**Hand-over after the customer visit: motor tank kit for schools**

The customer supplies teaching kits to a large toy manufacturer, which sells them under its own label and reopens the price every January. They want a small tracked tank, sold as parts, that pupils aged 10 and up build and then drive. It only has to run straight ahead. It has a gun that is set by hand.

- **Volume:** 50,000 kits a year.
- **Cost:** 2.80 euros ex works without cells. The customer expects to give away about 3 % a year, so few different parts and few special ones.
- **Range:** the pieces go into the customer's other kits too. Those use holes at 5 mm pitch, plain 2 mm shafts and 2 mm screws.
- **Size:** finished, it must stand in a classroom tray 220 mm long, 120 mm wide and 165 mm high inside, with the gun at any setting.
- **Mass:** at most 180 g with cells.
- **Power:** 3 V from two AA cells, which schools stock. Pupils change them without tools. There must be an on/off switch.
- **Driving:** about 0.2 m/s on a table, and up an 8 degree ramp. The hull must pass over a 7 mm pencil lying between the tracks.
- **Abuse:** pupils will drive it into walls and hold the tracks. Nothing may break.
- **Gun:** it can be set anywhere from level ahead to straight up and stays there while driving. EN 71-1 applies: no bare metal at the free end, and whatever sits there must stay on under a 60 N pull.
- **Building:** hand tools only, no soldering, no wet glue.

It is used indoors and dry. How it is made, and by whom, is open.

## Design

**What the tank must do, in numbers**

At 157 g ready to run, the tank weighs 1.54 N. The 8 degree ramp takes 0.21 N, which is 2.5 mN m at a track radius of 11.5 mm. I estimate 3.7 mN m for rolling and bending the tracks. The drive axle therefore needs 6.2 mN m on the ramp. At 0.2 m/s it turns at about 170 rpm.

**1. One motor, because nobody steers**

Two motors would allow steering, but the brief asks only for straight running, and the second motor costs money in every price round. One motor drives one axle with a pulley at each end, so both tracks run at the same speed.

**2. Tracks from bought rubber rings**

Moulded links at 5 mm pitch would need 67 a side. I use one endless 1.5 mm round belt a side, 290 mm slack and stretched to 335 mm, so it needs no tensioner. It stands 0.5 mm proud of the pulley rims and touches the floor. It is also the overload clutch: I expect held belts to slip at about 25 mN m on the drive axle, below the 30.4 mN m that the stalled motor gives there through its fuse.

**3. Getting 18:1 under a flat motor**

A flat size 300 motor gives 0.5 mN m rated, 2.4 stalled and 3,500 rpm free.

- One spur stage of 18:1 on a ten-tooth pinion needs 180 teeth, 90 mm across at module 0.5. That is far too big.
- A worm at about 40 % efficiency gives 0.5 × 18 × 0.4 = 3.6 mN m. The ramp needs 6.2.
- Two stages, 36/10 and 50/10, at about 80 % give 0.5 × 18 × 0.8 = 7.2 mN m. This is the choice.

The motor lies flat with its shaft down. Its pinion drives a crown gear on a countershaft directly below, and the crown gear's own pinion drives the 50-tooth gear. The shafts are 15 mm apart, three grid pitches. On level ground, with the fuse in circuit, the axle turns at 194 × (1 − 3.7/30.4) = 170 rpm, or 0.21 m/s.

**4. Keeping the big gear off the floor**

The drive gear's tip radius is 12.85 mm and the road axles run 12.25 mm above the floor, so on a road axle it would hit the floor. The end axles therefore sit 9.5 mm higher, directly in the rails, and the gear clears the floor by 8.9 mm. The road axles hang below the rails in four steel hangers. Deeper rails would do the same, but a plain 10 × 10 mm angle is of more use in the other kits.

**5. A plastic frame on the 5 mm grid**

The deck is 75 × 90 × 2 mm ABS, about 10 g. In 1 mm steel with the same holes it weighs about 38 g and brings the tank to 185 g, over the limit. It ends 3 mm ahead of the crown gear. A spacer block and a T-shaped plate carry the motor out over the gears. Moulded pegs of 1.85 mm in 1.9 mm holes locate rails, deck, block and plate on each other, so gear mesh does not depend on screw clearance.

**6. One plain rod, five places**

Four axles and the countershaft are the same 2 × 100 mm nickel-plated steel rod. Flats or grub screws would add work and tools, so whatever must hold on a rod is pressed on. A 2.05 mm guide leads the rod straight to a short tight land: 1.92 mm in pulleys and drive gear, 1.95 mm in the motor pinion. Eleven identical collars locate the axles, the crown gear and the countershaft. The axles have 0.6 mm end play.

The countershaft stands still in 1.97 mm rail holes and the crown gear turns on it. Because that light fit can be loose at its limit, a collar against one rail takes the crown gear's side thrust.

**7. Cells on top**

Under the deck, a bought 69 × 33 × 18 mm box would still clear the floor by about 8 mm, but pupils would have to turn the tank over, and the case would hang on its catch. On top, the lid is taped to the deck. The pupil swings the gun forward, slides the case 3.5 mm and lifts it. The switch is in the box, and so is a resettable fuse that holds 0.5 A and trips at 1 A. I allow it 1.2 Ω beside the motor's 3 / 0.35 = 8.6 Ω, so the stalled motor still gives 34.6 × 8.6 / 9.8 = 30.4 mN m at the drive axle.

The two 1.3 mm leads are knotted inside the box, so a pull does not reach the solder. They loop to the motor and are twisted to its leads under sleeves.

**8. A gun that stays put and is blunt**

The gun is one acetal moulding: a tee and a 4.9 mm barrel with a rounded tip. A plastic cap pressed on a steel rod should hold about 130 N at drawn sizes, but only about 30 N where 0.023 mm of its 0.1 mm squeeze is left, and the rod could leave its tee first and show a bare end. In one piece there is no cap to lose: 60 N puts 60 / 18.9 = 3.2 N/mm² on the barrel, and acetal bears about 60. Pushed sideways with 4 N at its tip, it carries 4 × 103 / 11.6 = 36 N/mm² and springs back.

The tee sits between two brackets 10 mm apart. A collar fills the rest of the gap. A wave washer and lock nut squeeze the stack with about 10 N: 2 × 0.2 × 10 N × 1.9 mm = 7.6 mN m. The gun's weight asks 2.9 g × 9.81 × 49 mm = 1.4 mN m. A 150 mm barrel would make the tank about 245 mm long with the gun level, too long for the tray; 103 mm from pivot to tip gives 198 mm.

**Making, at 50,000 kits a year**

- **Injection moulded, ABS:** deck and motor plate (straight pull); two rails from one tool and two brackets from one tool (one slide each); spacer block (two slides).
- **Injection moulded, other plastics:** pulleys in PP with split slides for the groove; collars in HDPE, with a thicker core pin for the one that slides on the gun's pivot; drive gear, motor pinion and gun in acetal; crown gear in nylon.
- **Stamped:** hangers, 0.5 mm steel, pierced and blanked in one stroke, nickel plated.
- **Cold headed:** rods, cut from drawn wire with both ends chamfered in one blow, nickel plated.
- **Die cut:** foam tape pad.
- **Bought:** motor, battery box, belts, screws, washer and nut.

**Building order**

1. Put crown gear and three collars on the countershaft; press both rails onto it.
2. Screw the block to the deck from below, then the deck to the rails.
3. Screw on the hangers and feed in the three free axles.
4. Hold the drive gear in mesh and push the drive axle through it.
5. Screw the motor to its plate, push on the pinion until the shaft bottoms, and screw the plate to the block.
6. Slide the thrust collar against its rail and the other two to set the crown gear's backlash.
7. Squeeze collars and pulleys onto the axles with a screw clamp, holding each rod at its middle, and stop when flush; stretch on the belts.
8. Stick down the loaded battery box and join the leads.
9. Bolt the gun between its brackets and screw them to the deck.

For service, belts come off by hand and the motor comes off with two screws once its leads are untwisted.

**Check against the brief**

- **Cost:** not costed, so neither the 2.80 euros nor the 3 % a year is shown. One motor, one rod in five places, one rail for both sides, common collars and bought belts serve it.
- **Range:** met. The free holes lie at 5 mm pitch and are at least 2.15 mm, as for the end axles, so a 2 mm shaft turns in them and a 2 mm screw passes. The one exception is a 1.97 mm hole near the front of each rail, which grips a shaft as the countershaft's holes do. At the pegs' 1.9 mm neither would pass freely, and at 2 mm a shaft would have no room to turn; only peg holes stay at 1.9.
- **Tray:** met. 198 of 220 mm long with the gun level, 100 of 120 mm wide, 147 of 165 mm high with it upright.
- **Mass:** met, 157 g with cells against 180.
- **Power, switch, cell change:** met. Two AA cells in series give 3 V, a slide switch cuts them off, and the case slides 3.5 mm off its lid by hand, with about 10 N.
- **Speed and ramp:** 0.21 m/s, and 6.2 mN m needed against 7.2 rated. Both rest on the rolling estimate; to be tested.
- **Pencil:** met, 8.9 mm under the hull against 7. With the gun fully down, its tip is only about 5 mm off the floor ahead of the tank and would catch the pencil, so the brackets still need a stop that holds the gun at level.
- **Abuse:** to be tested. Press fits relax, and I estimate that the drive gear then still holds about 30 mN m against the belts' 25. Even stalled, the motor draws only 0.31 A, which the fuse lets through, so the test must also show how hot it gets while the tracks are held.
- **Gun setting:** range met, from 21 degrees below level to 62 degrees behind upright; holding to be tested, 7.6 mN m against 1.4.
- **EN 71-1 and 60 N pull:** met at the free end, which has no metal and no cap: 60 N puts 60 / 18.9 = 3.2 N/mm² on the barrel, against about 60 for acetal. How the brackets and their screws take the same pull is to be tested.
- **Building:** met for tools, solder and glue: screwdriver, spanner and clamp, twisted leads, foam tape. The hardest push, a pulley with its collar ahead of it, is about 125 N at drawn sizes and could reach about 210 N at the tight limit, which is heavy for a ten-year-old. Pupils must squeeze it on with a screw clamp and hold the rod at its middle, because with its ends free to tilt it buckles at about 160 N. The drive axle still goes through its gear by hand, with about 100 N and up to about 156 N at the tight limit; that is to be tried too.

The gears are open, with no guard. No more than 34.6 / 12.5 = 2.8 N acts on the drive gear's teeth, but that does not show that a finger cannot be pinched. This stays open: a cover over both stages is not in the model yet and must be added before release. A short in the twisted leads is another matter: without a fuse it would pass far more than the 0.35 A stalled and could burn a pupil. That is what the fuse in the battery box is for; how hot leads and fuse get before and after it trips is to be tested.

The gear cover, the gun's stop, all four items below and the tests still open above hold up the kit's release.

1. Short the leads on test.
2. Pull the gun at 60 N.
3. Price the whole kit against 2.80 euros before moulds are ordered.
4. Let ten-year-olds try the clamp and the drive gear, and see that the rods stay straight.

design.py (build123d, millimetres) builds the pieces and their assembly, and ends with product, the parts list, where each made piece names the folder of its shop programs. Its other words: bodies: what moves as one, the first standing still; joins: how the copies of a body hold; joints: a tree, each at 0 in the pose drawn; holds_by: the pair that keeps a setting, or hand, or load; flexible: thin and springy; stops: copies that meet at the end of a range; couples: gears, screws, belts and cables; rolls: how it runs on the floor; cables: drawn only; order: each copy with the way it comes from, and how far; show: about six seconds of the product at work; along: threaded on before the wire is fixed; in_place: wound, tied or threaded where it sits; yearly: how many are made in a year; spec: the ratings, loads, sizes and flows of such a product; drives: what moves each axis; tools: tool points with their payload; tolerances: datums, sizes and fits that matter, by piece. Part 1 of 2:

FILE: design.py
"""Tracked tank kit: perforated mouldings on a 5 mm grid, one motor, two gear stages, two rubber tracks and a hand-set barrel.

x points to the rear (the motor), y across, z up. The tank drives toward -x.
"""
import math

from build123d import *


# The kit's system
PITCH = 5
GRID_HOLE = 2.15  # a 2 mm rod turns in it and a 2 mm screw passes
ROD_D, ROD_L = 2, 100
PRESS_BORE = 1.95  # motor pinion and collars
DRIVE_BORE = 1.92  # drive gear and pulleys: tighter, so that the bands slip before a hub does
ROD_BAND, BORE_BAND = 0.026, 0.064  # tolerances of the rods' wire before plating, and of every bore that grips
GUIDE_BORE, GUIDE_RAMP = 2.05, 0.2  # leads the rod straight to a short land of the press bore, so that a hand can push it home
SNUG_BORE = 1.97  # holds the countershaft with 35 N in each rail; ABS bears no more stretch
RUN_BORE = 2.15  # the rod turns in it
PILOT, PILOT_L = 1.6, 7  # for a 2 x 8 tapping screw
CLEAR = 2.2  # for an M2 or 2 mm tapping screw
BOSS_D = 4  # round each tapping screw, so that it bites on two diameters
DOWEL_D, DOWEL_H, DOWEL_HOLE = 1.85, 1.2, 1.9  # moulded pegs locate rails, deck, block and motor plate on each other
LEAD_IN = 0.3
DRAFT = 1
ROOT_R, EDGE_R = 0.5, 0.3  # moulded inside corners and outside edges
HEAD_D, HEAD_H = 3.5, 1.3  # JIS B1111 and B1122 pan heads, size 2
DECK_SCREW_L, HANGER_SCREW_L, BOLT_L, MOTOR_SCREW_L = 8, 6, 18, 4
NUT_AF, NUT_H, NUT_RING_D, NUT_RING_H = 4, 1.6, 3.8, 0.6  # ISO 10511 M2 with nylon ring
WASHER_D, WASHER_T = 5, 0.5  # DIN 137 M2 wave washer, squeezed from 0.9 and drawn flat

# Pulleys, bands and collars
PULLEY_D, PULLEY_W = 23.5, 4
GROOVE_D, GROOVE_MOUTH = 21.5, 2.2
GROOVE_R, GROOVE_WRAP = 0.8, 130  # the round floor that the band lies in
RECESS_D, PULLEY_WEB = 19, 1.3
PULLEY_HUB_D = 4.6
PULLEY_GRIP = 2.5  # goes on with 85 N
RIB_W, RIB_SUNK = 1.2, 0.4
PEG_D, PEG_R = 3.8, 5.2
BAND_D = 1.5  # when slack; stretched it is a tenth of a millimetre thinner
BAND_R = (GROOVE_D + BAND_D) / 2
PULLEY_Y = ROD_L / 2 - PULLEY_W
COLLAR_D, COLLAR_L = 5.5, 2.7  # each pulley pushes its collar ahead until the rod's end meets the bench; that leaves 0.6 of end play

# Axles
END_X, ROAD_X, COUNTER_X = 65, 37.5, 50
HANGER_DROP, HANGER_BORE = 2 * PITCH, 3
DROP = HANGER_DROP - (HANGER_BORE - ROD_D) / 2  # weight and bands keep a road axle at the top of its hangers' holes
ROAD_Z = BAND_R + BAND_D / 2
AXLE_Z = ROAD_Z + DROP

# Rails and hangers
RAIL_L, RAIL_W, RAIL_WALL = 150, 10, 1.8
RAIL_Y = 42.5
RAIL_TOP = AXLE_Z + RAIL_W / 2
HANGER_T, HANGER_L, HANGER_BAR = 0.5, 20.5, 5.4
HANGER_NECK, HANGER_CORNER = 10, 0.6
HANGER_SCREW_X = 1.5 * PITCH
RAIL_PAD_BLIND = 3  # the side hole that ends in a deck screw's pad
RAIL_DOWEL_X = 30
RAIL_MARK_D, RAIL_MARK_SUNK, RAIL_MARK_PITCH, RAIL_MARK_EDGE = 2.5, 0.05, 3 * PITCH, 2  # two rows of round marks on the top flange

# Deck
DECK_L, DECK_W, DECK_T, DECK_CORNER = 75, 90, 2, 1.5
DECK_TOP = RAIL_TOP + DECK_T
DECK_SCREW_X, DECK_SCREW_Y = 35, RAIL_Y - RAIL_W / 2
DECK_BOSS_H = 4.2  # under each bracket screw
WINDOW_L, WINDOW_W, WINDOW_CORNER, WINDOW_X, WINDOW_Y = 6, 10, 0.7, 30, 25

# Motor mount
BLOCK_L, BLOCK_W, BLOCK_X = 40, 10, 32.5
BLOCK_WALL, BLOCK_ROOF = 1.7, 2  # cored from below
BLOCK_RIB, BLOCK_RIB_Y = 1.2, (2.5, 12.5)
BLOCK_BIG_HOLE = 3
PLATE_SCREW_Y = 3 * PITCH
BLOCK_SCREW_Y = PITCH  # two screws come up through the deck
PLATE_DOWEL_Y = 2 * PITCH
PLATE_T, PLATE_L, PLATE_NECK, PLATE_CORNER = 2, 39, 19.5, 2
PLATE_BORE = 6.1  # centres the motor's boss
PLATE_Z = DECK_TOP + BLOCK_W

# Motor, size 300
MOTOR_D, MOTOR_L, MOTOR_WALL = 24.4, 12.3, 0.6
MOTOR_BOSS_D, MOTOR_BOSS_H = 6, 1.2
MOTOR_SCREW_R, MOTOR_THREAD_L = 8.5, 2.6
MOTOR_SHAFT_L = 8
MOTOR_Z = PLATE_Z + PLATE_T
OUTLET_ANGLE, OUTLET_W, OUTLET_R = 150, 5.6, 13
STAKE_ANGLE, STAKE_W, STAKE_DEPTH = 12, 2, 0.3
END_PLATE_Z = MOTOR_L - MOTOR_WALL - 0.2
END_WINDOW_R, END_WINDOW_L, END_WINDOW_W = 7.6, 7, 3
STUD_R, STUD_D, STUD_ANGLE, STUD_HEAD = 8.3, 2, 40, 0.25
WINDOW_SUNK, WINDOW_BAR = 0.4, (1.8, 0.4, 0.3)
VENT_R, VENT_W, VENT_ARC = 4.1, 1, 56
END_HOLE_R, END_HOLE_D = 6.3, 1.5
MAGNET_BORE, MAGNET_Z, MAGNET_L = 17.4, 2.7, 6.3
CORE_D, CORE_Z, CORE_L, POLE_W = 16.8, 3.6, 3.6, 2.4
COIL_R, COIL_BUILD = (3, 6.2), 1.2
COMMUTATOR_D, COMMUTATOR_Z, COMMUTATOR_L = 3.2, 8.4, 2.4
BUSH_D, BUSH_L = 4.6, 1.4
HOLDER_Z, HOLDER_FLOOR = 9.2, 0.7
BRUSH_T, BRUSH_W, BRUSH_Z, TAG_R = 0.2, 0.9, 9.9, 10.8

# Gears, 20 degree involute; 36/10 x 50/10 = 18:1
MODULE, PRESSURE_ANGLE, SHIFT, BACKLASH = 0.5, 20, 0.3, 0.1
PINION_TEETH, CROWN_TEETH, GEAR_TEETH = 10, 36, 50
DEDENDUM, PINION_DEDENDUM = 1.25, 1.6  # in modules; the motor pinion's deep roots clear the crown's tips
PINION_L, PINION_DEPTH = 8, 5  # the motor's shaft bottoms in the blind bore, which sets the pinion's height
PINION_GRIP = 2.5  # goes on with 80 N
GEAR_T, GEAR_Y = 1.4, -6.2
GEAR_HUB_D, GEAR_BOSS_H = 5, 0.2
GEAR_HUB_L, GEAR_GRIP = 3.2, 1.6  # goes on with 100 N
CROWN_D, CROWN_WEB = 19, 1.2
CROWN_FACE_R, CROWN_TOOTH_H = (8.5, 9.4), 1.3
CROWN_TIPS, CROWN_ROOTS = (0.25, 0.15), (0.7, 1.3)  # tooth thickness at the face's inner and outer end
CROWN_MESH = 2.2  # from the motor's axis to the tips: 0.27 of backlash, and the teeth roll from 0.3 nearer to 0.4 further off
CROWN_PINION_L, CROWN_HUB_L = 4, 4.8
CROWN_BORE = 2.1  # close and long, so that the teeth rock by 0.1 at most
CROWN_Y = -CROWN_MESH - CROWN_TOOTH_H - CROWN_WEB
CROWN_PLAY = 0.2  # it runs loose between two collars, which slide along the plain rod with 40 N
FIRST_STAGE, SECOND_STAGE = CROWN_TEETH / PINION_TEETH, GEAR_TEETH / PINION_TEETH

# Barrel
BRACKET_LEG, BRACKET_W, BRACKET_WALL, BRACKET_GAP = 20, 10, 2, 10
PIVOT_X, PIVOT_H = -17.5, 3 * PITCH
PIVOT_Z = DECK_TOP + PIVOT_H
FOOT_SCREW_Y = BRACKET_GAP / 2 + PIVOT_H
TEE_D = 5
TEE_L = BRACKET_GAP - COLLAR_L
BARREL_D, BARREL_L, BARREL_TIP_R = 4.9, 103, 1.5  # one moulding with its tee, so that no metal or cap sits at the free end
BARREL_Y = -COLLAR_L / 2
BARREL_ANGLE = 59

# Battery box for two IEC LR6 (AA) cells; its lid lies underneath
BOX_L, BOX_W, BOX_H, BOX_WALL = 69, 33, 18, 1.1
BOX_X, BOX_Y = 8.5, 3.2
BOX_EDGE, LID_EDGE, BOX_CORNER, LID_H = 3, 1.6, 1.2, 5
BOX_RIB, BOX_PLAY = 0.8, 0.1
BOX_SIDE, BOX_END, BOX_ROOF = BOX_W / 2 - BOX_WALL, BOX_L / 2 - BOX_WALL, BOX_H - BOX_WALL  # its inside
LATCH_X, LATCH_Z, LATCH_W, LATCH_H = 8, 3.7, 5, 1
NOTCH_W, NOTCH_DEPTH = 5, 0.4
ROOF_MARK_D, ROOF_MARK_SUNK, ROOF_MARK_X, ROOF_MARK_Y = 8, 0.15, 9, (-18.5, 14.5)
LIP_Y, LIP_L, LIP_T, LIP_H = 5, 36, 0.6, 1.6
LUG_L, LUG_REACH, LEDGE_H, LID_SLIDE = 3, 0.5, 0.8, 3.5  # four square lugs lock the lid until it is slid so far
LUG_Y = [LIP_Y - (LIP_L - LUG_L) / 2, LIP_Y + (LIP_L - LUG_L) / 2]
DETENT_H, DETENT_ANGLE = 0.35, 30  # springs the case's long walls apart; it clicks in and out with 10 N
PAD_L, PAD_W, PAD_T, PAD_CORNER, PAD_Y = 36, 20, 0.5, 2, 8
BOX_Z = DECK_TOP + PAD_T
CELL_D, CELL_L, CELL_X, CELL_Z = 14.3, 50.3, 7.8, 9  # the kit is sold empty
PARTITION_Y = -22.5
CONTACT_T, CONTACT_W, BUTTON_D, BUTTON_H, TAG_L = 0.3, 9, 4, 0.7, 3.5
CONTACT_Y = (PARTITION_Y + CONTACT_T, BOX_END - CONTACT_T)
SPRING_D, SPRING_TIP_D, SPRING_WIRE, SPRING_TURNS = 7, 4.5, 0.5, 4
SPRING_L = CONTACT_Y[1] - CONTACT_Y[0] - CELL_L - BUTTON_H  # as fitted; 8 long when free, so it presses on the cell
SWITCH_X, SWITCH_Y, SWITCH_SIZE = -3.9, -29.6, (12, 5.5, 5)
KNOB_W, KNOB_H, SWITCH_TRAVEL = 3, 2, 3
SWITCH_PIN_PITCH, SWITCH_PIN_Z = 4, BOX_ROOF - SWITCH_SIZE[2] - 2.5
FUSE_D, FUSE_T, FUSE_Y, FUSE_Z = 7.4, 3.1, -28.4, 9.5  # it lies against the case's long wall, above the lid
LEAD_D, SLEEVE_D = 1.3, 2.1
EXIT_X, EXIT_Z, EXIT_D = 13.2, 14, 3.2

PULLEY_ANGLES = (-18, -32, 101, -20)

SIDES = (-1, 1)
BASE = (Align.CENTER, Align.CENTER, Align.MIN)
SLOPE = math.tan(math.radians(DRAFT))


def polar(radius, degrees):
    return radius * math.cos(math.radians(degrees)), radius * math.sin(math.radians(degrees))


def bore(diameter, z0, z1, lead_ins=(LEAD_IN, LEAD_IN)):
    """The room of a bore along z, with a lead-in at its lower and upper end."""
    r, (low, high) = diameter / 2, lead_ins
    points = [(0, z0), (r + low, z0), (r, z0 + low), (r, z1 - high), (r + high, z1), (0, z1)]
    with BuildPart(mode=Mode.PRIVATE) as room:
        with BuildSketch(Plane.XZ):
            Polygon(*dict.fromkeys(points), align=None)
        revolve(axis=Axis.Z)
    return room.part


def press_bore(depth, grip, lead_out=0, diameter=PRESS_BORE):
    """The room of a bore that a rod enters at z = 0: lead-in, guide, and at the far end the land that grips."""
    guide, land, end = GUIDE_BORE / 2, diameter / 2, depth - lead_out
    points = [(0, 0), (guide + LEAD_IN, 0), (guide, LEAD_IN), (guide, end - grip - GUIDE_RAMP), (land, end - grip), (land, end), (land + lead_out, depth), (0, depth)]
    with BuildPart(mode=Mode.PRIVATE) as room:
        with BuildSketch(Plane.XZ):
            Polygon(*dict.fromkeys(points), align=None)
        revolve(axis=Axis.Z)
    return room.part


def dowel():
    """A locating peg that stands on z = 0."""
    with BuildPart(mode=Mode.PRIVATE) as peg:
        Cylinder(DOWEL_D / 2, DOWEL_H, align=BASE)
        chamfer(peg.edges().group_by(Axis.Z)[-1], LEAD_IN)
    return peg.part


def gear_outline(teeth, shift, dedendum=DEDENDUM):
    """A spur gear with one tooth on +x, involute flanks and round roots."""
    alpha = math.radians(PRESSURE_ANGLE)
    pitch_r = MODULE * teeth / 2
    base_r, tip_r, root_r = pitch_r * math.cos(alpha), pitch_r + MODULE * (1 + shift), pitch_r - MODULE * (dedendum - shift)
    foot_r = root_r + MODULE / 4
    thickness = MODULE * (math.pi / 2 + 2 * shift * math.tan(alpha)) - BACKLASH / 2

    def half(r):
        a = math.acos(min(1, base_r / r))
        return math.degrees(thickness / 2 / pitch_r + math.tan(alpha) - alpha - math.tan(a) + a)

    start_r, step = max(base_r, foot_r), 360 / teeth
    radii = [start_r + (tip_r - start_r) * k / 4 for k in range(5)]
    with BuildSketch(mode=Mode.PRIVATE) as outline:
        with BuildLine():
            for mid in (k * step for k in range(teeth)):
                for side in SIDES:
                    Spline(*[polar(r, mid + side * half(r)) for r in radii])
                    if start_r > foot_r:
                        Line(polar(foot_r, mid + side * half(foot_r)), polar(start_r, mid + side * half(start_r)))
                ThreePointArc(polar(tip_r, mid - half(tip_r)), polar(tip_r, mid), polar(tip_r, mid + half(tip_r)))
                ThreePointArc(polar(foot_r, mid + half(foot_r)), polar(root_r, mid + step / 2), polar(foot_r, mid + step - half(foot_r)))
        make_face()
    return outline.sketch


# ---------------------------------------------------------------- frame

def deck_holes():
    """x, y and diameter of each hole: two square grids, one in the middle of the other."""
    holes = []
    for less in (0, 1):
        nx, ny = DECK_L // PITCH - less, DECK_W // PITCH - less
        for x, y in (((i - (nx - 1) / 2) * PITCH, (j - (ny - 1) / 2) * PITCH) for i in range(nx) for j in range(ny)):
            if abs(abs(x) - WINDOW_X) <= WINDOW_L / 2 and abs(abs(y) - WINDOW_Y) <= WINDOW_W / 2:
                continue
            if (abs(x), abs(y)) == (DECK_SCREW_X, DECK_SCREW_Y) or (x, abs(y)) == (BLOCK_X, BLOCK_SCREW_Y):
                holes.append((x, y, CLEAR))
            elif (abs(x), abs(y)) == (RAIL_DOWEL_X, DECK_SCREW_Y) or (x, abs(y)) == (BLOCK_X, PLATE_SCREW_Y):
                holes.append((x, y, DOWEL_HOLE))
            else:
                holes.append((x, y, PILOT if (x, abs(y)) == (PIVOT_X, FOOT_SCREW_Y) else GRID_HOLE))
    return holes


def make_deck():
    with BuildPart() as deck:
        with BuildSketch():
            RectangleRounded(DECK_L, DECK_W, DECK_CORNER)
        extrude(amount=DECK_T, taper=DRAFT)
        with BuildSketch():
            with GridLocations(2 * WINDOW_X, 2 * WINDOW_Y, 2, 2):
                RectangleRounded(WINDOW_L, WINDOW_W, WINDOW_CORNER)
        extrude(amount=DECK_T, mode=Mode.SUBTRACT)
        with BuildSketch():
            with Locations(*[(x, y) for x, y, d in deck_holes() if d == PILOT]):
                Circle(BOSS_D / 2)
        extrude(amount=-DECK_BOSS_H, taper=DRAFT / 2)
        fillet(deck.edges(Select.LAST).filter_by(GeomType.CIRCLE).group_by(Axis.Z)[-1], EDGE_R)  # small, so that it clears the free holes round the boss
        for size in (CLEAR, PILOT, GRID_HOLE, DOWEL_HOLE):
            with Locations(*[(x, y, DECK_T) for x, y, d in deck_holes() if d == size]):
                Hole(size / 2, DECK_T + DECK_BOSS_H)
    return deck.part


RAIL_STATIONS = range(PITCH - RAIL_L // 2, RAIL_L // 2, PITCH)
HANGER_STATIONS = [side * (ROAD_X + k * HANGER_SCREW_X) for side in SIDES for k in SIDES]
RAIL_MARKS = [(side * x, y) for side in SIDES for first, y in ((RAIL_L / 2 - PITCH, RAIL_MARK_EDGE), (RAIL_L / 2 - 1.5 * PITCH, RAIL_W - RAIL_MARK_EDGE))
              for x in (first - k * RAIL_MARK_PITCH for k in range(5))]


def flange_wall(y):
    """The rail's top flange thins toward its inner edge."""
    return RAIL_WALL + (RAIL_W - y) * SLOPE


def make_rail():
    """The origin is the middle of the outer top edge. Both ends are alike, so one rail serves both sides."""
    side_holes = {END_X: RUN_BORE, COUNTER_X: SNUG_BORE, **{x: PILOT for x in HANGER_STATIONS}}
    root, web, boss_l = flange_wall(RAIL_WALL), Plane.XZ.offset(-RAIL_WALL), HANGER_SCREW_L - HANGER_T
    with BuildPart() as rail:
        with BuildSketch(Plane.YZ) as section:
            Polygon((0, 0), (0, -RAIL_W), (RAIL_WALL, -RAIL_W), (RAIL_WALL, -root), (RAIL_W, -RAIL_WALL), (RAIL_W, 0), align=None)
            fillet(section.vertices().sort_by_distance((RAIL_WALL, -root, 0))[0], ROOT_R)
        extrude(amount=RAIL_L / 2, both=True)
        with BuildSketch():
            Trapezoid(RAIL_L, RAIL_W, 90 - DRAFT, align=(Align.CENTER, Align.MIN))
        extrude(amount=-RAIL_W, mode=Mode.INTERSECT)
        # Inside the angle: a boss for each hanger screw and a pad for each deck screw
        with BuildSketch(web):
            with Locations(*[(x, -RAIL_W / 2) for x in HANGER_STATIONS]):
                Circle(BOSS_D / 2)
        extrude(amount=RAIL_WALL - boss_l, taper=DRAFT)
        with BuildSketch(web):
            with Locations(*[(side * DECK_SCREW_X, -PILOT_L) for side in SIDES]):
                RectangleRounded(BOSS_D, PILOT_L - RAIL_WALL / 2, ROOT_R, align=(Align.CENTER, Align.MIN))
        extrude(amount=RAIL_WALL - (RAIL_W + BOSS_D) / 2, taper=DRAFT)
        # Outside, behind the end pulleys: a thrust face that stands as proud as a hanger, so that all axles have the same end play
        with BuildSketch(Plane.XZ):
            with Locations(*[(side * END_X, -RAIL_W / 2) for side in SIDES]):
                Circle(COLLAR_D / 2)
        extrude(amount=HANGER_T)
        for x in RAIL_STATIONS:
            screwed, size = abs(x) == DECK_SCREW_X, side_holes.get(abs(x), GRID_HOLE)
            with Locations((x, RAIL_W / 2, 0)):
                if abs(x) == RAIL_DOWEL_X:
                    add(dowel())
                else:
                    Hole((PILOT if screwed else GRID_HOLE) / 2, PILOT_L if screwed else root)
            with Locations(Location((x, 0, -RAIL_W / 2), (90, 0, 0))):
                if abs(x) in (END_X, COUNTER_X):
                    add(bore(size, -RAIL_WALL, HANGER_T if abs(x) == END_X else 0), mode=Mode.SUBTRACT)
                else:
                    Hole(size / 2, RAIL_PAD_BLIND if screwed else boss_l)
        with Locations(*RAIL_MARKS):
            Hole(RAIL_MARK_D / 2, RAIL_MARK_SUNK)
    return rail.part


def hanger_outline():
    """x, y and corner radius; the stem tapers to a round end about the axle's hole."""
    bar, neck = HANGER_BAR / 2, HANGER_NECK / 2
    reach = math.hypot(neck, HANGER_DROP - bar)
    flank = math.atan2(neck, HANGER_DROP - bar) - math.asin(bar / reach)
    right = [(neck, -bar, HANGER_CORNER), (HANGER_L / 2, -bar, HANGER_CORNER), (HANGER_L / 2, bar, HANGER_CORNER)]
    return [(0, -HANGER_DROP - bar / math.sin(flank), bar), *right, *[(-x, y, r) for x, y, r in reversed(right)]]


HANGER_HOLES = [*[(k * PITCH - HANGER_SCREW_X, 0, CLEAR) for k in range(4)], (0, -HANGER_DROP, HANGER_BORE)]


def make_hanger():
    with BuildPart() as hanger:
        with BuildSketch() as blank:
            Polygon(*[(x, y) for x, y, r in hanger_outline()], align=None)
            for x, y, r in hanger_outline():
                fillet(blank.vertices().sort_by_distance((x, y, 0))[0], r)
            for x, y, d in HANGER_HOLES:
                with Locations((x, y)):
                    Circle(d / 2, mode=Mode.SUBTRACT)
        extrude(amount=HANGER_T)
    return hanger.part


BLOCK_CROSS_HOLES = [(k * PITCH, BLOCK_BIG_HOLE if abs(k) == 2 else GRID_HOLE) for k in (-3, -2, 0, 2, 3)]


def block_pockets():
    """The five pockets between the block's walls and ribs."""
    ribs = sorted(side * y for y in BLOCK_RIB_Y for side in SIDES)
    end = BLOCK_L / 2 - BLOCK_WALL
    with BuildPart(mode=Mode.PRIVATE) as pockets:
        with BuildSketch():
            for y0, y1 in zip([-end, *[y + BLOCK_RIB / 2 for y in ribs]], [*[y - BLOCK_RIB / 2 for y in ribs], end]):
                with Locations((0, (y0 + y1) / 2)):
                    RectangleRounded(BLOCK_W - 2 * BLOCK_WALL, y1 - y0, 2 * ROOT_R)
        extrude(amount=BLOCK_W - BLOCK_ROOF, taper=DRAFT)
        fillet(pockets.edges().group_by(Axis.Z)[-1], ROOT_R)
        # A pillar round each screw, so that it clamps on solid plastic
        with BuildSketch():
            for rib_y, screw_y in zip(BLOCK_RIB_Y, (BLOCK_SCREW_Y, PLATE_SCREW_Y)):
                with PolarLocations(screw_y, 2, start_angle=90):
                    Circle(BOSS_D / 2)
                    Rectangle(screw_y - rib_y, BOSS_D, align=(Align.MAX, Align.CENTER))
        extrude(amount=BLOCK_W, taper=-DRAFT / 2, mode=Mode.SUBTRACT)
    return pockets.part


def make_spacer_block():
    with BuildPart() as block:
        with BuildSketch():
            Rectangle(BLOCK_W, BLOCK_L)
        extrude(amount=BLOCK_W, taper=DRAFT)
        add(block_pockets(), mode=Mode.SUBTRACT)
        with Locations((0, 0, BLOCK_W)):
            Hole(GRID_HOLE / 2)
            with GridLocations(0, 2 * PLATE_DOWEL_Y, 1, 2):
                Hole(DOWEL_HOLE / 2, BLOCK_ROOF + ROOT_R)
        with Locations(-Plane.XY), GridLocations(0, 2 * PLATE_SCREW_Y, 1, 2):
            add(dowel())
        for face, y in ((-Plane.XY.offset(BLOCK_W), PLATE_SCREW_Y), (Plane.XY, BLOCK_SCREW_Y)):
            with Locations(face), GridLocations(0, 2 * y, 1, 2):
                Cone(PILOT / 2 + PILOT_L * SLOPE / 4, PILOT / 2 - PILOT_L * SLOPE / 4, PILOT_L, align=BASE, mode=Mode.SUBTRACT)
        for side in SIDES:
            for y, d in BLOCK_CROSS_HOLES:
                with Locations(Location((side * BLOCK_W / 2, y, BLOCK_W / 2), (0, side * 90, 0))):
                    Hole(d / 2, BLOCK_WALL + ROOT_R)
    return block.part


def make_motor_plate():
    """The origin is on the motor's axis; the holes there are those of a size 300 motor face."""
    bar_x = BLOCK_X - COUNTER_X
    with BuildPart() as plate:
        with BuildSketch() as outline:
            with Locations((bar_x, 0)):
                RectangleRounded(BLOCK_W, PLATE_L, PLATE_CORNER / 2)
            with Locations((bar_x / 2, 0)):
                Rectangle(-bar_x, PLATE_NECK)
            Circle(MOTOR_D / 2)
            fillet([v for v in outline.vertices() if abs(abs(v.Y) - PLATE_NECK / 2) < 0.01], PLATE_CORNER)
        extrude(amount=PLATE_T)
        draft(plate.faces().filter_by(Axis.Z, reverse=True), Plane.XY, DRAFT)
        add(bore(PLATE_BORE, 0, PLATE_T, (0, LEAD_IN)), mode=Mode.SUBTRACT)
        with Locations((bar_x, -PLATE_SCREW_Y), (bar_x, PLATE_SCREW_Y), (-MOTOR_SCREW_R, 0), (MOTOR_SCREW_R, 0)):
            Hole(CLEAR / 2)
        with Locations(*[Location((bar_x, side * PLATE_DOWEL_Y, 0), (180, 0, 0)) for side in SIDES]):
            add(dowel())
    return plate.part


# ---------------------------------------------------------------- running gear

def make_rod():
    """One plain rod serves, either way round, as axle and countershaft."""
    with BuildPart() as rod:
        Cylinder(ROD_D / 2, ROD_L, align=BASE)
        chamfer(rod.edges().filter_by(GeomType.CIRCLE), LEAD_IN)
    return rod.part


def make_pulley():
    """The flat inner face lies on z = 0."""
    rim, middle, depth = PULLEY_D / 2, PULLEY_W / 2, PULLEY_W - PULLEY_WEB
    lip_r, lip_z = polar(GROOVE_R, GROOVE_WRAP / 2)
    with BuildPart() as pulley:
        with BuildSketch(Plane.XZ) as section:
            with BuildLine():
                groove = ThreePointArc((GROOVE_D / 2 + GROOVE_R - lip_r, middle - lip_z), (GROOVE_D / 2, middle), (GROOVE_D / 2 + GROOVE_R - lip_r, middle + lip_z))
                Polyline(groove @ 1, (rim, middle + GROOVE_MOUTH / 2), (rim, PULLEY_W), (RECESS_D / 2, PULLEY_W), (RECESS_D / 2 - depth * SLOPE, PULLEY_WEB),
                         (PULLEY_HUB_D / 2 + depth * SLOPE, PULLEY_WEB), (PULLEY_HUB_D / 2, PULLEY_W), (0, PULLEY_W), (0, 0), (rim, 0), (rim, middle - GROOVE_MOUTH / 2), groove @ 0)
            make_face()
            fillet([v for v in section.vertices() if abs(v.Y - PULLEY_WEB) < 0.001 and v.X < RECESS_D / 2], ROOT_R)
        revolve(axis=Axis.Z)
        with BuildSketch(Plane.XY.offset(PULLEY_WEB)):
            Rectangle(RECESS_D + 1, RIB_W)
        extrude(amount=depth - RIB_SUNK, taper=DRAFT)
        with BuildSketch(Plane.XY.offset(PULLEY_WEB)):
            with GridLocations(0, 2 * PEG_R, 1, 2):
                Circle(PEG_D / 2)
        extrude(amount=depth, taper=DRAFT)
        fillet([e for e in pulley.edges().group_by(Axis.Z)[-1] if abs(e.arc_center.Y) > 1], EDGE_R)
        add(press_bore(PULLEY_W, PULLEY_GRIP, diameter=DRIVE_BORE), mode=Mode.SUBTRACT)
    return pulley.part


def make_collar(diameter=PRESS_BORE):
    with BuildPart() as collar:
        Cylinder(COLLAR_D / 2, COLLAR_L, align=BASE)
        fillet(collar.edges().group_by(Axis.Z)[-1], EDGE_R)
        add(bore(diameter, 0, COLLAR_L), mode=Mode.SUBTRACT)
    return collar.part


def make_pivot_collar():
    """It slides on the pivot bolt, and so passes the wave washer's force on to the tee."""
    return make_collar(CLEAR)


def make_band():
    """Rubber ring, 290 long when slack, as stretched over the four pulleys; x and y here are the tank's x and z."""
    slant = math.degrees(math.atan2(DROP, END_X - ROAD_X))
    wraps = [((END_X, AXLE_Z), slant - 90, 90), ((-END_X, AXLE_Z), 90, 270 - slant), ((-ROAD_X, ROAD_Z), 270 - slant, 270), ((ROAD_X, ROAD_Z), 270, 270 + slant)]
    with BuildPart() as band:
        with BuildLine() as middle:
            arcs = [CenterArc(centre, BAND_R, start, end - start) for centre, start, end in wraps]
            for before, after in zip(arcs, arcs[1:] + arcs[:1]):
                Line(before @ 1, after @ 0)
        with BuildSketch(Plane(origin=arcs[0] @ 0, z_dir=arcs[0] % 0)):
            Circle(BAND_D / 2)
        sweep(path=middle.wire())
    return band.part


# ---------------------------------------------------------------- gears

def make_drive_gear():
    """The toothed disc stands on z = 0, the hub hangs below it."""
    with BuildPart() as gear:
        extrude(gear_outline(GEAR_TEETH, -SHIFT), amount=GEAR_T)
        with BuildSketch():
            Circle(GEAR_HUB_D / 2)
        extrude(amount=-GEAR_HUB_L, taper=DRAFT)
        fillet(gear.edges().filter_by(GeomType.CIRCLE).filter_by_position(Axis.Z, 0, 0).sort_by(SortBy.LENGTH)[-1], ROOT_R)
        with Locations((0, 0, GEAR_T)):
            Cylinder(GEAR_HUB_D / 2, GEAR_BOSS_H, align=BASE)
        with Locations(-Plane.XY.offset(GEAR_T + GEAR_BOSS_H)):
            add(press_bore(GEAR_BOSS_H + GEAR_T + GEAR_HUB_L, GEAR_GRIP, LEAD_IN, diameter=DRIVE_BORE), mode=Mode.SUBTRACT)
    return gear.part


def crown_tooth():
    """One face tooth on +x, hanging from the web; its flanks open outward, as the pinion rolls them."""
    with BuildPart(mode=Mode.PRIVATE) as tooth:
        for r, tip, root in zip(CROWN_FACE_R, CROWN_TIPS, CROWN_ROOTS):
            with BuildSketch(Plane.YZ.offset(r)):
                Polygon((-root / 2, -CROWN_WEB), (-tip / 2, -CROWN_WEB - CROWN_TOOTH_H), (tip / 2, -CROWN_WEB - CROWN_TOOTH_H), (root / 2, -CROWN_WEB), align=None)
        loft(ruled=True)
    return tooth.part


def make_crown_gear():
    """The web's back lies on z = 0: face teeth and hub below, pinion above."""
    low = -CROWN_WEB - CROWN_HUB_L
    with BuildPart() as crown:
        with Locations((0, 0, -CROWN_WEB)):
            Cylinder(CROWN_D / 2, CROWN_WEB, align=BASE)
        with PolarLocations(0, CROWN_TEETH, start_angle=180 / CROWN_TEETH):
            add(crown_tooth())
        with BuildSketch(Plane.XY.offset(-CROWN_WEB)):
            Circle(GEAR_HUB_D / 2)
        extrude(amount=-CROWN_HUB_L, taper=DRAFT)
        fillet(crown.edges(Select.LAST).filter_by(GeomType.CIRCLE).sort_by(Axis.Z)[-1], ROOT_R)
        extrude(gear_outline(PINION_TEETH, SHIFT), amount=CROWN_PINION_L)
        add(bore(CROWN_BORE, low, CROWN_PINION_L), mode=Mode.SUBTRACT)
    return crown.part


def make_motor_pinion():
    with BuildPart() as pinion:
        extrude(gear_outline(PINION_TEETH, SHIFT, PINION_DEDENDUM), amount=PINION_L)
        with Locations(-Plane.XY.offset(PINION_L)):
            add(press_bore(PINION_DEPTH, PINION_GRIP), mode=Mode.SUBTRACT)
    return pinion.part


# ---------------------------------------------------------------- barrel

def upright_wall(z):
    """The upright thins toward its top; it has its full size at the pivot."""
    return BRACKET_WALL + (PIVOT_H - z) * SLOPE / 2


def make_bracket():
    """The origin is the middle of the heel; the foot runs along +y. The third hole of each leg takes a screw."""
    root = upright_wall(BRACKET_WALL)
    with BuildPart() as bracket:
        with BuildSketch(Plane.YZ) as section:
            Polygon((0, 0), (BRACKET_LEG, 0), (BRACKET_LEG, BRACKET_WALL), (root, BRACKET_WALL), (upright_wall(BRACKET_LEG), BRACKET_LEG), (0, BRACKET_LEG), align=None)
            fillet(section.vertices().sort_by_distance((root, BRACKET_WALL, 0))[0], ROOT_R)
        extrude(amount=BRACKET_W / 2, both=True)
        with BuildSketch(Plane.XZ):
            Trapezoid(BRACKET_W, BRACKET_LEG, 90 - DRAFT / 2, align=(Align.CENTER, Align.MIN))
        extrude(amount=-BRACKET_LEG, mode=Mode.INTERSECT)
        for plane, depth in ((Plane.XY, BRACKET_WALL), (Plane.XZ, -root)):
            with BuildSketch(plane):
                with Locations((0, PITCH), (0, 2 * PITCH)):
                    Circle(GRID_HOLE / 2)
                with Locations((0, PIVOT_H)):
                    Circle(CLEAR / 2)
            extrude(amount=depth, mode=Mode.SUBTRACT)
    return bracket.part


def make_barrel():
    """Tee and barrel in one: it pivots about y, and the barrel runs along +x to its rounded tip."""
    with BuildPart() as barrel:
        Cylinder(TEE_D / 2, TEE_L, rotation=(90, 0, 0))
        with BuildSketch(Plane.YZ):
            Circle(BARREL_D / 2)
        extrude(amount=BARREL_L)
        fillet(barrel.edges().group_by(Axis.X)[-1], BARREL_TIP_R)
        add(bore(RUN_BORE, -TEE_L / 2, TEE_L / 2), rotation=(90, 0, 0), mode=Mode.SUBTRACT)
    return barrel.part


def make_fixing_pad():
    with BuildPart() as pad:
        with BuildSketch():
            RectangleRounded(PAD_W, PAD_L, PAD_CORNER)
        extrude(amount=PAD_T)
    return pad.part


# ---------------------------------------------------------------- motor, bought: its face lies on z = 0, the shaft points down

MOTOR_BORE = MOTOR_D - 2 * MOTOR_WALL
BUSH_Z = (MOTOR_WALL - MOTOR_BOSS_H, END_PLATE_Z + MOTOR_BOSS_H - BUSH_L)
BRUSH_PLACES = [Rot(0, 0, OUTLET_ANGLE) * Pos(0, side * (COMMUTATOR_D + BRUSH_T) / 2, BRUSH_Z) for side in SIDES]
END_WINDOWS = [Rot(0, 0, OUTLET_ANGLE + side * 90) * Pos(END_WINDOW_R, 0) for side in SIDES]
END_STUDS = [Rot(0, 0, OUTLET_ANGLE + side * 90 + way * STUD_ANGLE) * Pos(STUD_R, 0) for side in SIDES for way in SIDES]


def make_motor_can():
    with BuildPart() as can:
        Cylinder(MOTOR_D / 2, MOTOR_L, align=BASE)
        fillet(can.edges().group_by(Axis.Z)[0], 0.8)
        with Locations((0, 0, MOTOR_WALL)):
            Cylinder(MOTOR_BORE / 2, MOTOR_L, align=BASE, mode=Mode.SUBTRACT)
        with Locations((0, 0, -MOTOR_BOSS_H)):
            Cylinder(MOTOR_BOSS_D / 2, MOTOR_BOSS_H, align=BASE)
            Cylinder(ROD_D / 2 + 0.3, MOTOR_BOSS_H, align=BASE, mode=Mode.SUBTRACT)
        with Locations((0, 0, BUSH_Z[0])):
            Cylinder(BUSH_D / 2, BUSH_L, align=BASE, mode=Mode.SUBTRACT)
        with GridLocations(2 * MOTOR_SCREW_R, 0, 2, 1):
            Cylinder(1.7, MOTOR_THREAD_L, align=BASE)
            Cylinder(1, MOTOR_THREAD_L, align=BASE, mode=Mode.SUBTRACT)  # M2
        with Locations(Location((*polar(MOTOR_D / 2, OUTLET_ANGLE), HOLDER_Z), (0, 0, OUTLET_ANGLE))):
            Box(3, OUTLET_W, MOTOR_L, align=BASE, mode=Mode.SUBTRACT)
        # The rim is staked over the end plate at four places
        with Locations((0, 0, END_PLATE_Z + MOTOR_WALL)):
            with PolarLocations(MOTOR_BORE / 2, 4, start_angle=STAKE_ANGLE):
                Box(2 * STAKE_DEPTH, STAKE_W, MOTOR_L - END_PLATE_Z - MOTOR_WALL, align=BASE)
            with PolarLocations(MOTOR_D / 2, 4, start_angle=STAKE_ANGLE):
                Box(2 * STAKE_DEPTH, STAKE_W, 2 * STAKE_DEPTH, mode=Mode.SUBTRACT)
    return can.part


def make_motor_end_plate():
    with BuildPart() as plate:
        with Locations((0, 0, END_PLATE_Z)):
            Cylinder(MOTOR_BORE / 2, MOTOR_WALL, align=BASE)
            Cylinder(MOTOR_BOSS_D / 2, MOTOR_WALL + MOTOR_BOSS_H, align=BASE)
        fillet(plate.edges().group_by(Axis.Z)[-1], 0.7)
        with BuildSketch(Plane.XY.offset(END_PLATE_Z)):
            with Locations(*END_WINDOWS):
                SlotOverall(END_WINDOW_L, END_WINDOW_W, rotation=90)
            with Locations(*END_STUDS):
                Circle(STUD_D / 2)
            with GridLocations(2 * END_HOLE_R, 0, 2, 1):
                Circle(END_HOLE_D / 2)
            for middle in (OUTLET_ANGLE - 90, OUTLET_ANGLE + 90):
                SlotArc(Edge.make_three_point_arc(*[polar(VENT_R, middle + k * VENT_ARC / 2) for k in (-1, 0, 1)]), VENT_W)
        extrude(amount=MOTOR_WALL, mode=Mode.SUBTRACT)
        with Locations((0, 0, END_PLATE_Z)):
            Cylinder(BUSH_D / 2, MOTOR_BOSS_H, align=BASE, mode=Mode.SUBTRACT)
    return plate.part


def make_motor_brush_holder():
    """Four headed studs carry it in the end plate. Its outlet covers the solder tags and grips the motor's two leads."""
    with BuildPart() as holder:
        with BuildSketch(Plane.XY.offset(HOLDER_Z)):
            Circle(MOTOR_BORE / 2)
            Rectangle(OUTLET_R, OUTLET_W, rotation=OUTLET_ANGLE, align=(Align.MIN, Align.CENTER))
        extrude(amount=END_PLATE_Z - HOLDER_Z)
        with Locations((0, 0, HOLDER_Z)):
            Cylinder(MOTOR_BORE / 2 - 1.5, END_PLATE_Z - HOLDER_Z - HOLDER_FLOOR, align=BASE, mode=Mode.SUBTRACT)
            Cylinder(END_HOLE_R + END_HOLE_D / 2, END_PLATE_Z - HOLDER_Z, align=BASE, mode=Mode.SUBTRACT)
        with BuildSketch(Plane.XY.offset(END_PLATE_Z)):
            with Locations(*END_WINDOWS):
                SlotOverall(END_WINDOW_L - 0.1, END_WINDOW_W - 0.1, rotation=90)
        extrude(amount=MOTOR_WALL - WINDOW_SUNK)
        with Locations(*END_WINDOWS), Locations((0, END_WINDOW_L / 4, END_PLATE_Z + MOTOR_WALL - WINDOW_SUNK)):
            Box(*WINDOW_BAR, align=BASE)
        with Locations(*END_STUDS), Locations((0, 0, END_PLATE_Z)):
            Cylinder(STUD_D / 2 - 0.05, MOTOR_WALL, align=BASE)
            with Locations((0, 0, MOTOR_WALL)):
                Cone(STUD_D / 2 + STUD_HEAD / 2, STUD_D / 2 - STUD_HEAD / 2, STUD_HEAD, align=BASE)
        for place in BRUSH_PLACES:
            add(place * make_motor_brush(), mode=Mode.SUBTRACT)
            with Locations(place * Location((TAG_R - BRUSH_T, 0, BRUSH_W / 2), (0, 90, 0))):
                Cylinder(LEAD_D / 2, OUTLET_R, align=BASE, mode=Mode.SUBTRACT)
    return holder.part


def make_motor_brush():
    """A spring strip that lies on the commutator; its outer end is the solder tag."""
    with BuildPart() as brush:
        with Locations((-1.5, 0, 0)):
            Box(TAG_R + 1.5, BRUSH_T, BRUSH_W, align=(Align.MIN, Align.CENTER, Align.MIN))
    return brush.part


def make_motor_magnet():
    with BuildPart() as magnet:
        with BuildSketch(Plane.XY.offset(MAGNET_Z)):
            Circle(MOTOR_BORE / 2)
            Circle(MAGNET_BORE / 2, mode=Mode.SUBTRACT)
        extrude(amount=MAGNET_L)
    return magnet.part


def make_motor_bush():
    with BuildPart() as bush:
        with BuildSketch():
            Circle(BUSH_D / 2)
            Circle(ROD_D / 2 + 0.02, mode=Mode.SUBTRACT)
        extrude(amount=BUSH_L)
    return bush.part


def make_motor_rotor():
    """Shaft, three-pole core and the spacers that run against the bushes."""
    with BuildPart() as rotor:
        with Locations((0, 0, -MOTOR_SHAFT_L)):
            Cylinder(ROD_D / 2, MOTOR_SHAFT_L + BUSH_Z[1] + BUSH_L - 0.1, align=BASE)
        chamfer(rotor.edges().group_by(Axis.Z)[0], LEAD_IN)
        with BuildSketch(Plane.XY.offset(CORE_Z)):
            Circle(CORE_D / 2)
            Circle(CORE_D / 2 - 1.2, mode=Mode.SUBTRACT)
            with PolarLocations(CORE_D / 2, 3, start_angle=60):
                Rectangle(4, 1.8, mode=Mode.SUBTRACT)
            with PolarLocations(CORE_D / 4 - 0.3, 3):
                Rectangle(CORE_D / 2 - 0.6, POLE_W)
            Circle(2.4)
        extrude(amount=CORE_L)
        for z0, z1 in ((BUSH_Z[0] + BUSH_L + 0.1, CORE_Z), (COMMUTATOR_Z + COMMUTATOR_L, BUSH_Z[1] - 0.1)):
            with Locations((0, 0, z0)):
                Cylinder(1.5, z1 - z0, align=BASE)
    return rotor.part


def make_motor_winding():
    """Three coils, each led up to the riser of a commutator segment."""
    with BuildPart() as pole:
        with BuildSketch(Plane.YZ.offset(COIL_R[0])):
            with Locations((0, CORE_Z + CORE_L / 2)):
                RectangleRounded(POLE_W + 2 * COIL_BUILD, CORE_L + 2 * COIL_BUILD, COIL_BUILD)
                Rectangle(POLE_W, CORE_L, mode=Mode.SUBTRACT)
        extrude(amount=COIL_R[1] - COIL_R[0])
        with Locations((COMMUTATOR_D / 2 - 0.2, 0, COMMUTATOR_Z - 0.4)):
            Box(COIL_R[0] - 0.5, 0.8, 0.8, align=(Align.MIN, Align.CENTER, Align.MIN))
    with BuildPart() as winding:
        with BuildSketch(Plane.XY.offset(COMMUTATOR_Z)):
            Circle(COMMUTATOR_D / 2)
            Circle(ROD_D / 2, mode=Mode.SUBTRACT)
            with PolarLocations(COMMUTATOR_D / 2, 3, start_angle=60):
                Rectangle(0.5, 0.25, mode=Mode.SUBTRACT)
        extrude(amount=COMMUTATOR_L)
        with PolarLocations(0, 3):
            add(pole.part)
    return winding.part


# ---------------------------------------------------------------- battery box, bought: the middle of its underside is the origin

def box_body(inset, z0, z1):
    """The box's outside, or the room that lies so far inside it, between two heights."""
    with BuildPart(mode=Mode.PRIVATE) as body:
        with Locations((0, 0, inset)):
            Box(BOX_W - 2 * inset, BOX_L - 2 * inset, BOX_H - 2 * inset, align=BASE)
        fillet(body.edges().filter_by(Axis.Y).group_by(Axis.Z)[-1], BOX_EDGE - inset)
        fillet(body.edges().filter_by(Axis.Y).group_by(Axis.Z)[0], LID_EDGE - inset)
        if not inset:
            fillet([e for face in body.faces().filter_by(Axis.Y) for e in face.edges()], BOX_CORNER)
        with Locations((0, 0, z0)):
            Box(2 * BOX_W, 2 * BOX_L, z1 - z0, align=BASE, mode=Mode.INTERSECT)
    return body.part


def detent():
    """The rib on the lid's lip, seen from above; it points along +x."""
    height = DETENT_H + BOX_PLAY
    half = height / math.tan(math.radians(DETENT_ANGLE))
    with BuildSketch(mode=Mode.PRIVATE) as rib:
        Polygon((0, -half), (height, 0), (0, half), align=None)
    return rib.sketch


def on_lips(*stations):
    """Places on the outer faces of the lid's two lips, with x pointing outward."""
    return Locations(*[Location((side * (BOX_SIDE - BOX_PLAY), y), 90 - side * 90) for side in SIDES for y in stations])

def make_box_case():
    """Its far wall reaches down past the lid, whose tray is open at that end."""
    outward = (Align.MIN, Align.CENTER)
    with BuildPart() as case:
        add(box_body(0, 0, BOX_H))
        with Locations((0, BOX_END, 0)):
            Box(2 * BOX_W, 2 * BOX_L, LID_H, align=(Align.CENTER, Align.MAX, Align.MIN), mode=Mode.SUBTRACT)
        add(box_body(BOX_WALL, 0, BOX_H), mode=Mode.SUBTRACT)
        with BuildPart():
            # Partition, the wall between the cells, and the lips that hold the contacts
            with BuildSketch(Plane.XY.offset(LID_H)):
                with Locations((0, PARTITION_Y - BOX_WALL / 2)):
                    Rectangle(BOX_W, BOX_WALL)
                with Locations((0, PARTITION_Y)):
                    Rectangle(BOX_RIB, BOX_END - PARTITION_Y - 3, align=(Align.CENTER, Align.MIN))
                with Locations(*[(side * (BOX_W / 2 - 2.5), y) for side in SIDES for y in (CONTACT_Y[0] + BOX_RIB / 2, CONTACT_Y[1] - BOX_RIB / 2)]):
                    Rectangle(5, BOX_RIB)
            extrude(amount=BOX_H - LID_H)
            with Locations((0, BOX_END, CELL_Z + CONTACT_W / 2), (0, BOX_END, CELL_Z - CONTACT_W / 2 - BOX_RIB)):
                Box(2 * CELL_X, 2 * CONTACT_T + BOX_RIB, BOX_RIB, align=BASE)
            # Saddles over the cells
            with BuildSketch(Plane.XY.offset(CELL_Z + CELL_D / 4)):
                with Locations((0, PARTITION_Y + 7), (0, BOX_END - 7)):
                    Rectangle(BOX_W, BOX_RIB)
            extrude(amount=BOX_H / 2)
            with Locations(*[(side * CELL_X, CONTACT_Y[0] + BOX_RIB, CELL_Z) for side in SIDES]):
                Cylinder(CELL_D / 2 + 0.15, BOX_END - PARTITION_Y - 3, rotation=(-90, 0, 0), align=BASE, mode=Mode.SUBTRACT)
            # The switch's pocket, with lips staked over its ends
            with Locations((SWITCH_X, SWITCH_Y, BOX_ROOF - SWITCH_SIZE[2] - BOX_RIB)):
                Box(SWITCH_SIZE[0] + 2 * BOX_RIB, SWITCH_SIZE[1] + 2 * BOX_RIB, BOX_H / 2, align=BASE)
                Box(SWITCH_SIZE[0] - 2, SWITCH_SIZE[1], BOX_RIB, align=BASE, mode=Mode.SUBTRACT)
            with Locations((SWITCH_X, SWITCH_Y, BOX_ROOF - SWITCH_SIZE[2])):
                Box(*SWITCH_SIZE, align=BASE, mode=Mode.SUBTRACT)
            add(box_body(BOX_WALL / 2, 0, BOX_H), mode=Mode.INTERSECT)
        # Two strips run down the near wall and hook into the lid's windows
        foot, hook_h = LATCH_Z - LATCH_H / 2 + BOX_PLAY, LATCH_H - 2 * BOX_PLAY
        with Locations(*[(side * LATCH_X, -BOX_END, foot) for side in SIDES]):
            Box(LATCH_W - 4 * BOX_PLAY, BOX_RIB, BOX_ROOF - foot, align=(Align.CENTER, Align.MIN, Align.MIN))
            Box(LATCH_W - 4 * BOX_PLAY, BOX_WALL - BOX_PLAY, hook_h, align=(Align.CENTER, Align.MAX, Align.MIN))
        # A groove in each long wall takes the lid's lugs; the ledge under it has their ways in, and a notch for each end of the detent's travel
        with BuildSketch(Plane.XY.offset(LID_H + LEDGE_H)):
            with on_lips(LIP_Y - LID_SLIDE / 2):
                Rectangle(LUG_REACH + 2 * BOX_PLAY, LIP_L + LID_SLIDE + 4 * BOX_PLAY, align=outward)
        extrude(amount=LIP_H - LEDGE_H + BOX_PLAY, mode=Mode.SUBTRACT)
        with BuildSketch(Plane.XY.offset(LID_H)):
            with on_lips(*[y - LID_SLIDE for y in LUG_Y]):
                Rectangle(LUG_REACH + 2 * BOX_PLAY, LUG_L + 4 * BOX_PLAY, align=outward)
            with on_lips(LIP_Y, LIP_Y - LID_SLIDE):
                add(detent())
        extrude(amount=LEDGE_H, mode=Mode.SUBTRACT)
        with Locations((SWITCH_X, SWITCH_Y, BOX_ROOF)):
            Box(KNOB_W + SWITCH_TRAVEL + 1.5, KNOB_W + 0.4, BOX_WALL, align=BASE, mode=Mode.SUBTRACT)
        with Locations((EXIT_X, -BOX_L / 2, EXIT_Z)):
            Cylinder(EXIT_D / 2, 4 * BOX_WALL, rotation=(90, 0, 0), mode=Mode.SUBTRACT)
        with Locations((-CELL_X / 2, BOX_END - 2, BOX_ROOF)):
            Box(9, 1.6, BOX_WALL, align=BASE, mode=Mode.SUBTRACT)
        with Locations(*[(side * ROOF_MARK_X, y, BOX_H) for side in SIDES for y in ROOF_MARK_Y]):
            Hole(ROOF_MARK_D / 2, ROOF_MARK_SUNK)
        with Locations(*[(side * CELL_X, PARTITION_Y, CELL_Z) for side in SIDES]):
            Box(2, 3 * BOX_WALL, CONTACT_T, mode=Mode.SUBTRACT)
    return case.part


def make_box_lid():
    with BuildPart() as lid:
        add(box_body(0, 0, LID_H))
        add(box_body(BOX_WALL, 0, BOX_H), mode=Mode.SUBTRACT)
        split(bisect_by=Plane.XZ.offset(BOX_PLAY - BOX_END))
        # Runners under the cells
        with BuildSketch(Plane.XY.offset(BOX_WALL)):
            with Locations(*[(side * CELL_X, LIP_Y) for side in SIDES]):
                Rectangle(BOX_RIB, 40)
        extrude(amount=CELL_Z - CELL_D / 2 - BOX_WALL - BOX_PLAY)
        # Two lips slide inside the case, each with two lugs and a detent
        with BuildSketch(Plane.XY.offset(LID_H)):
            with on_lips(LIP_Y):
                Rectangle(2 * LIP_T, LIP_L)
        extrude(amount=-LIP_H)
        with BuildSketch(Plane.XY.offset(LID_H)):
            with on_lips(LIP_Y):
                Rectangle(LIP_T, LIP_L, align=(Align.MAX, Align.CENTER))
                add(detent())
        extrude(amount=LIP_H)
        with BuildSketch(Plane.XY.offset(LID_H + LIP_H)):
            with on_lips(*LUG_Y):
                Rectangle(LUG_REACH + BOX_PLAY, LUG_L, align=(Align.MIN, Align.CENTER))
        extrude(amount=LEDGE_H + BOX_PLAY - LIP_H)
        # The windows for the case's hooks, and between them the notch for a thumb nail
        with Locations(*[(side * LATCH_X, -BOX_L / 2, LATCH_Z) for side in SIDES]):
            Box(LATCH_W, 3 * BOX_WALL, LATCH_H, mode=Mode.SUBTRACT)
        with Locations((0, -BOX_L / 2, BOX_WALL)):
            Box(NOTCH_W, 2 * NOTCH_DEPTH, LID_H, align=BASE, mode=Mode.SUBTRACT)
    return lid.part


def contact(width, tag=False, spring_x=None, button_x=None):
    """A plate that faces +y, with its solder tag, its conical spring as fitted behind a cell, and its button."""
    with BuildPart() as plate:
        with BuildSketch(Plane.XZ):
            RectangleRounded(width, CONTACT_W, 1)
        extrude(amount=CONTACT_T)
        if tag:
            Box(2, TAG_L, CONTACT_T, align=(Align.CENTER, Align.MAX, Align.CENTER))
        if button_x is not None:
            with Locations((button_x, 0, 0)):
                Cone(BUTTON_D / 2, BUTTON_D / 2 - BUTTON_H, BUTTON_H, rotation=(-90, 0, 0), align=BASE)
        if spring_x is not None:
            rise = SPRING_L - SPRING_WIRE / 2
            with BuildLine():
                coil = Helix(rise / SPRING_TURNS, rise, (SPRING_D - SPRING_WIRE) / 2, (spring_x, 0, 0), (0, 1, 0), -math.degrees(math.atan((SPRING_D - SPRING_TIP_D) / 2 / rise)))
            with BuildSketch(Plane(origin=coil @ 0, z_dir=coil % 0)):
                Circle(SPRING_WIRE / 2)
            sweep(path=coil, is_frenet=True)
    return plate.part


def make_minus_contact():
    return contact(CONTACT_W, tag=True, spring_x=0)


def make_plus_contact():
    return contact(CONTACT_W, tag=True, button_x=0)


def make_bridge_contact():
    return contact(2 * CELL_X + CONTACT_W + 2, spring_x=-CELL_X, button_x=CELL_X)


def make_box_switch():
    with BuildPart() as switch:
        with Locations((SWITCH_X, SWITCH_Y, BOX_ROOF - SWITCH_SIZE[2])):
            Box(*SWITCH_SIZE, align=BASE)
        with Locations((SWITCH_X, SWITCH_Y, BOX_ROOF - 2)):
            Box(KNOB_W + 2 + SWITCH_TRAVEL, KNOB_W + 0.2, 1.5, align=BASE, mode=Mode.SUBTRACT)
            Box(KNOB_W + SWITCH_TRAVEL, KNOB_W + 0.2, 2, align=BASE, mode=Mode.SUBTRACT)
        with Locations(*[(SWITCH_X + k * SWITCH_PIN_PITCH, SWITCH_Y, SWITCH_PIN_Z) for k in (-1, 0, 1)]):
            Box(0.4, 1.5, 2.5, align=BASE)
    return switch.part


def make_box_switch_knob():
    foot = BOX_ROOF - 1.95
    with BuildPart() as knob:
        with Locations((SWITCH_X + SWITCH_TRAVEL / 2, SWITCH_Y, foot)):
            Box(KNOB_W, KNOB_W, BOX_H + KNOB_H - foot, align=BASE)
            Box(KNOB_W + 2, KNOB_W, 1.4, align=BASE)
        chamfer(knob.edges().group_by(Axis.Z)[-1], 0.2)
    return knob.part


def make_box_fuse():
    """A resettable disc fuse, wired between the minus contact and the switch."""
    with BuildPart() as fuse:
        with Locations(Location((-BOX_SIDE, FUSE_Y, FUSE_Z), (0, 90, 0))):
            Cylinder(FUSE_D / 2, FUSE_T, align=BASE)
    return fuse.part


# ---------------------------------------------------------------- standard parts

def make_cell():
    with BuildPart() as cell:
        Cylinder(CELL_D / 2, CELL_L - 1.2, align=BASE)
        fillet(cell.edges().filter_by(GeomType.CIRCLE), 0.5)
        Cylinder(2.55, CELL_L, align=BASE)
    return cell.part


def pan_screw(length, tip_l):
    """A 2 mm pan head screw with a cross recess."""
    with BuildPart() as screw:
        with BuildSketch(Plane.XZ):
            with BuildLine():
                Polyline((0, HEAD_H), (0, -length), (0.7, -length), (1, tip_l - length), (1, 0), (HEAD_D / 2, 0), (HEAD_D / 2, HEAD_H / 2))
                RadiusArc((HEAD_D / 2, HEAD_H / 2), (1.1, HEAD_H), -0.7)
                Line((1.1, HEAD_H), (0, HEAD_H))
            make_face()
        revolve(axis=Axis.Z)
        for plane in (Plane.XZ, Plane.YZ):
            with BuildSketch(plane):
                Polygon((-1, HEAD_H), (-0.3, 0.2), (0.3, 0.2), (1, HEAD_H), align=None)
            extrude(amount=0.25, both=True, mode=Mode.SUBTRACT)
    return screw.part


def make_deck_screw():
    return pan_screw(DECK_SCREW_L, 1)


def make_hanger_screw():
    return pan_screw(HANGER_SCREW_L, 1)


def make_bolt():
    return pan_screw(BOLT_L, 0.3)


def make_motor_screw():
    return pan_screw(MOTOR_SCREW_L, 0.3)


def make_lock_nut():
    with BuildPart() as nut:
        with BuildSketch():
            RegularPolygon(NUT_AF / 2, 6, major_radius=False)
        extrude(amount=NUT_H)
        Cylinder(NUT_RING_D / 2, NUT_H + NUT_RING_H, align=BASE)
        Hole(ROD_D / 2)
    return nut.part


def make_wave_washer():
    with BuildPart() as washer:
        Cylinder(WASHER_D / 2, WASHER_T, align=BASE)
        Hole(CLEAR / 2)
    return washer.part


# ---------------------------------------------------------------- places

AXLES = list(zip((END_X, ROAD_X, -ROAD_X, -END_X), (AXLE_Z, ROAD_Z, ROAD_Z, AXLE_Z)))  # drive, rear road, front road, idler
CROWN_STOPS = (CROWN_Y - CROWN_PINION_L - CROWN_PLAY / 2, CROWN_Y + CROWN_WEB + CROWN_HUB_L + CROWN_PLAY / 2)
THRUST_COLLAR_Y = RAIL_WALL + COLLAR_L - RAIL_Y  # under the near rail's flange; it bears the crown gear's thrust against the web
MOTOR = Location((COUNTER_X, 0, MOTOR_Z))
BOX = Location((BOX_X, BOX_Y, BOX_Z))
BARREL = Location((PIVOT_X, BARREL_Y, PIVOT_Z), (0, -BARREL_ANGLE, 0))


def across(x, y, z, way, turn=0):
    """A place whose z axis points along y (way 1) or against it (way -1), turned from +x toward +z."""
    return Location((x, y, z), (-90 * way, 0, -way * turn))


if __name__ == "__main__":
    rail, hanger, rod, pulley, collar, band, bracket = make_rail(), make_hanger(), make_rod(), make_pulley(), make_collar(), make_band(), make_bracket()
    deck_screw, hanger_screw, motor_screw = make_deck_screw(), make_hanger_screw(), make_motor_screw()
    bush, brush, cell = make_motor_bush(), make_motor_brush(), make_cell()
    assembly = Compound(children=[
        Location((0, -RAIL_Y, RAIL_TOP)) * rail,  # Rail-1
        Location((0, RAIL_Y, RAIL_TOP), (0, 0, 180)) * rail,  # Rail-2
        Location((0, 0, RAIL_TOP)) * make_deck(),  # Deck-1
        *[Location((x * DECK_SCREW_X, side * DECK_SCREW_Y, DECK_TOP)) * deck_screw for x in SIDES for side in SIDES],  # Deck screw
        *[Location((x, side * RAIL_Y + HANGER_T * (side > 0), AXLE_Z), (90, 0, 0)) * hanger for x in (ROAD_X, -ROAD_X) for side in SIDES],  # Hanger
        *[across(x + k * HANGER_SCREW_X, side * (RAIL_Y + HANGER_T), AXLE_Z, side) * hanger_screw for side in SIDES for x in (ROAD_X, -ROAD_X) for k in SIDES],  # Hanger screw
        across(END_X, -ROD_L / 2, AXLE_Z, 1) * rod,  # Drive axle-1
        *[across(x, -ROD_L / 2, z, 1) * rod for x, z in AXLES[1:]],  # Axle
        across(COUNTER_X, -ROD_L / 2, AXLE_Z, 1) * rod,  # Countershaft-1
        *[across(x, side * PULLEY_Y, z, side, turn) * pulley for (x, z), turn in zip(AXLES, PULLEY_ANGLES) for side in SIDES],  # Pulley
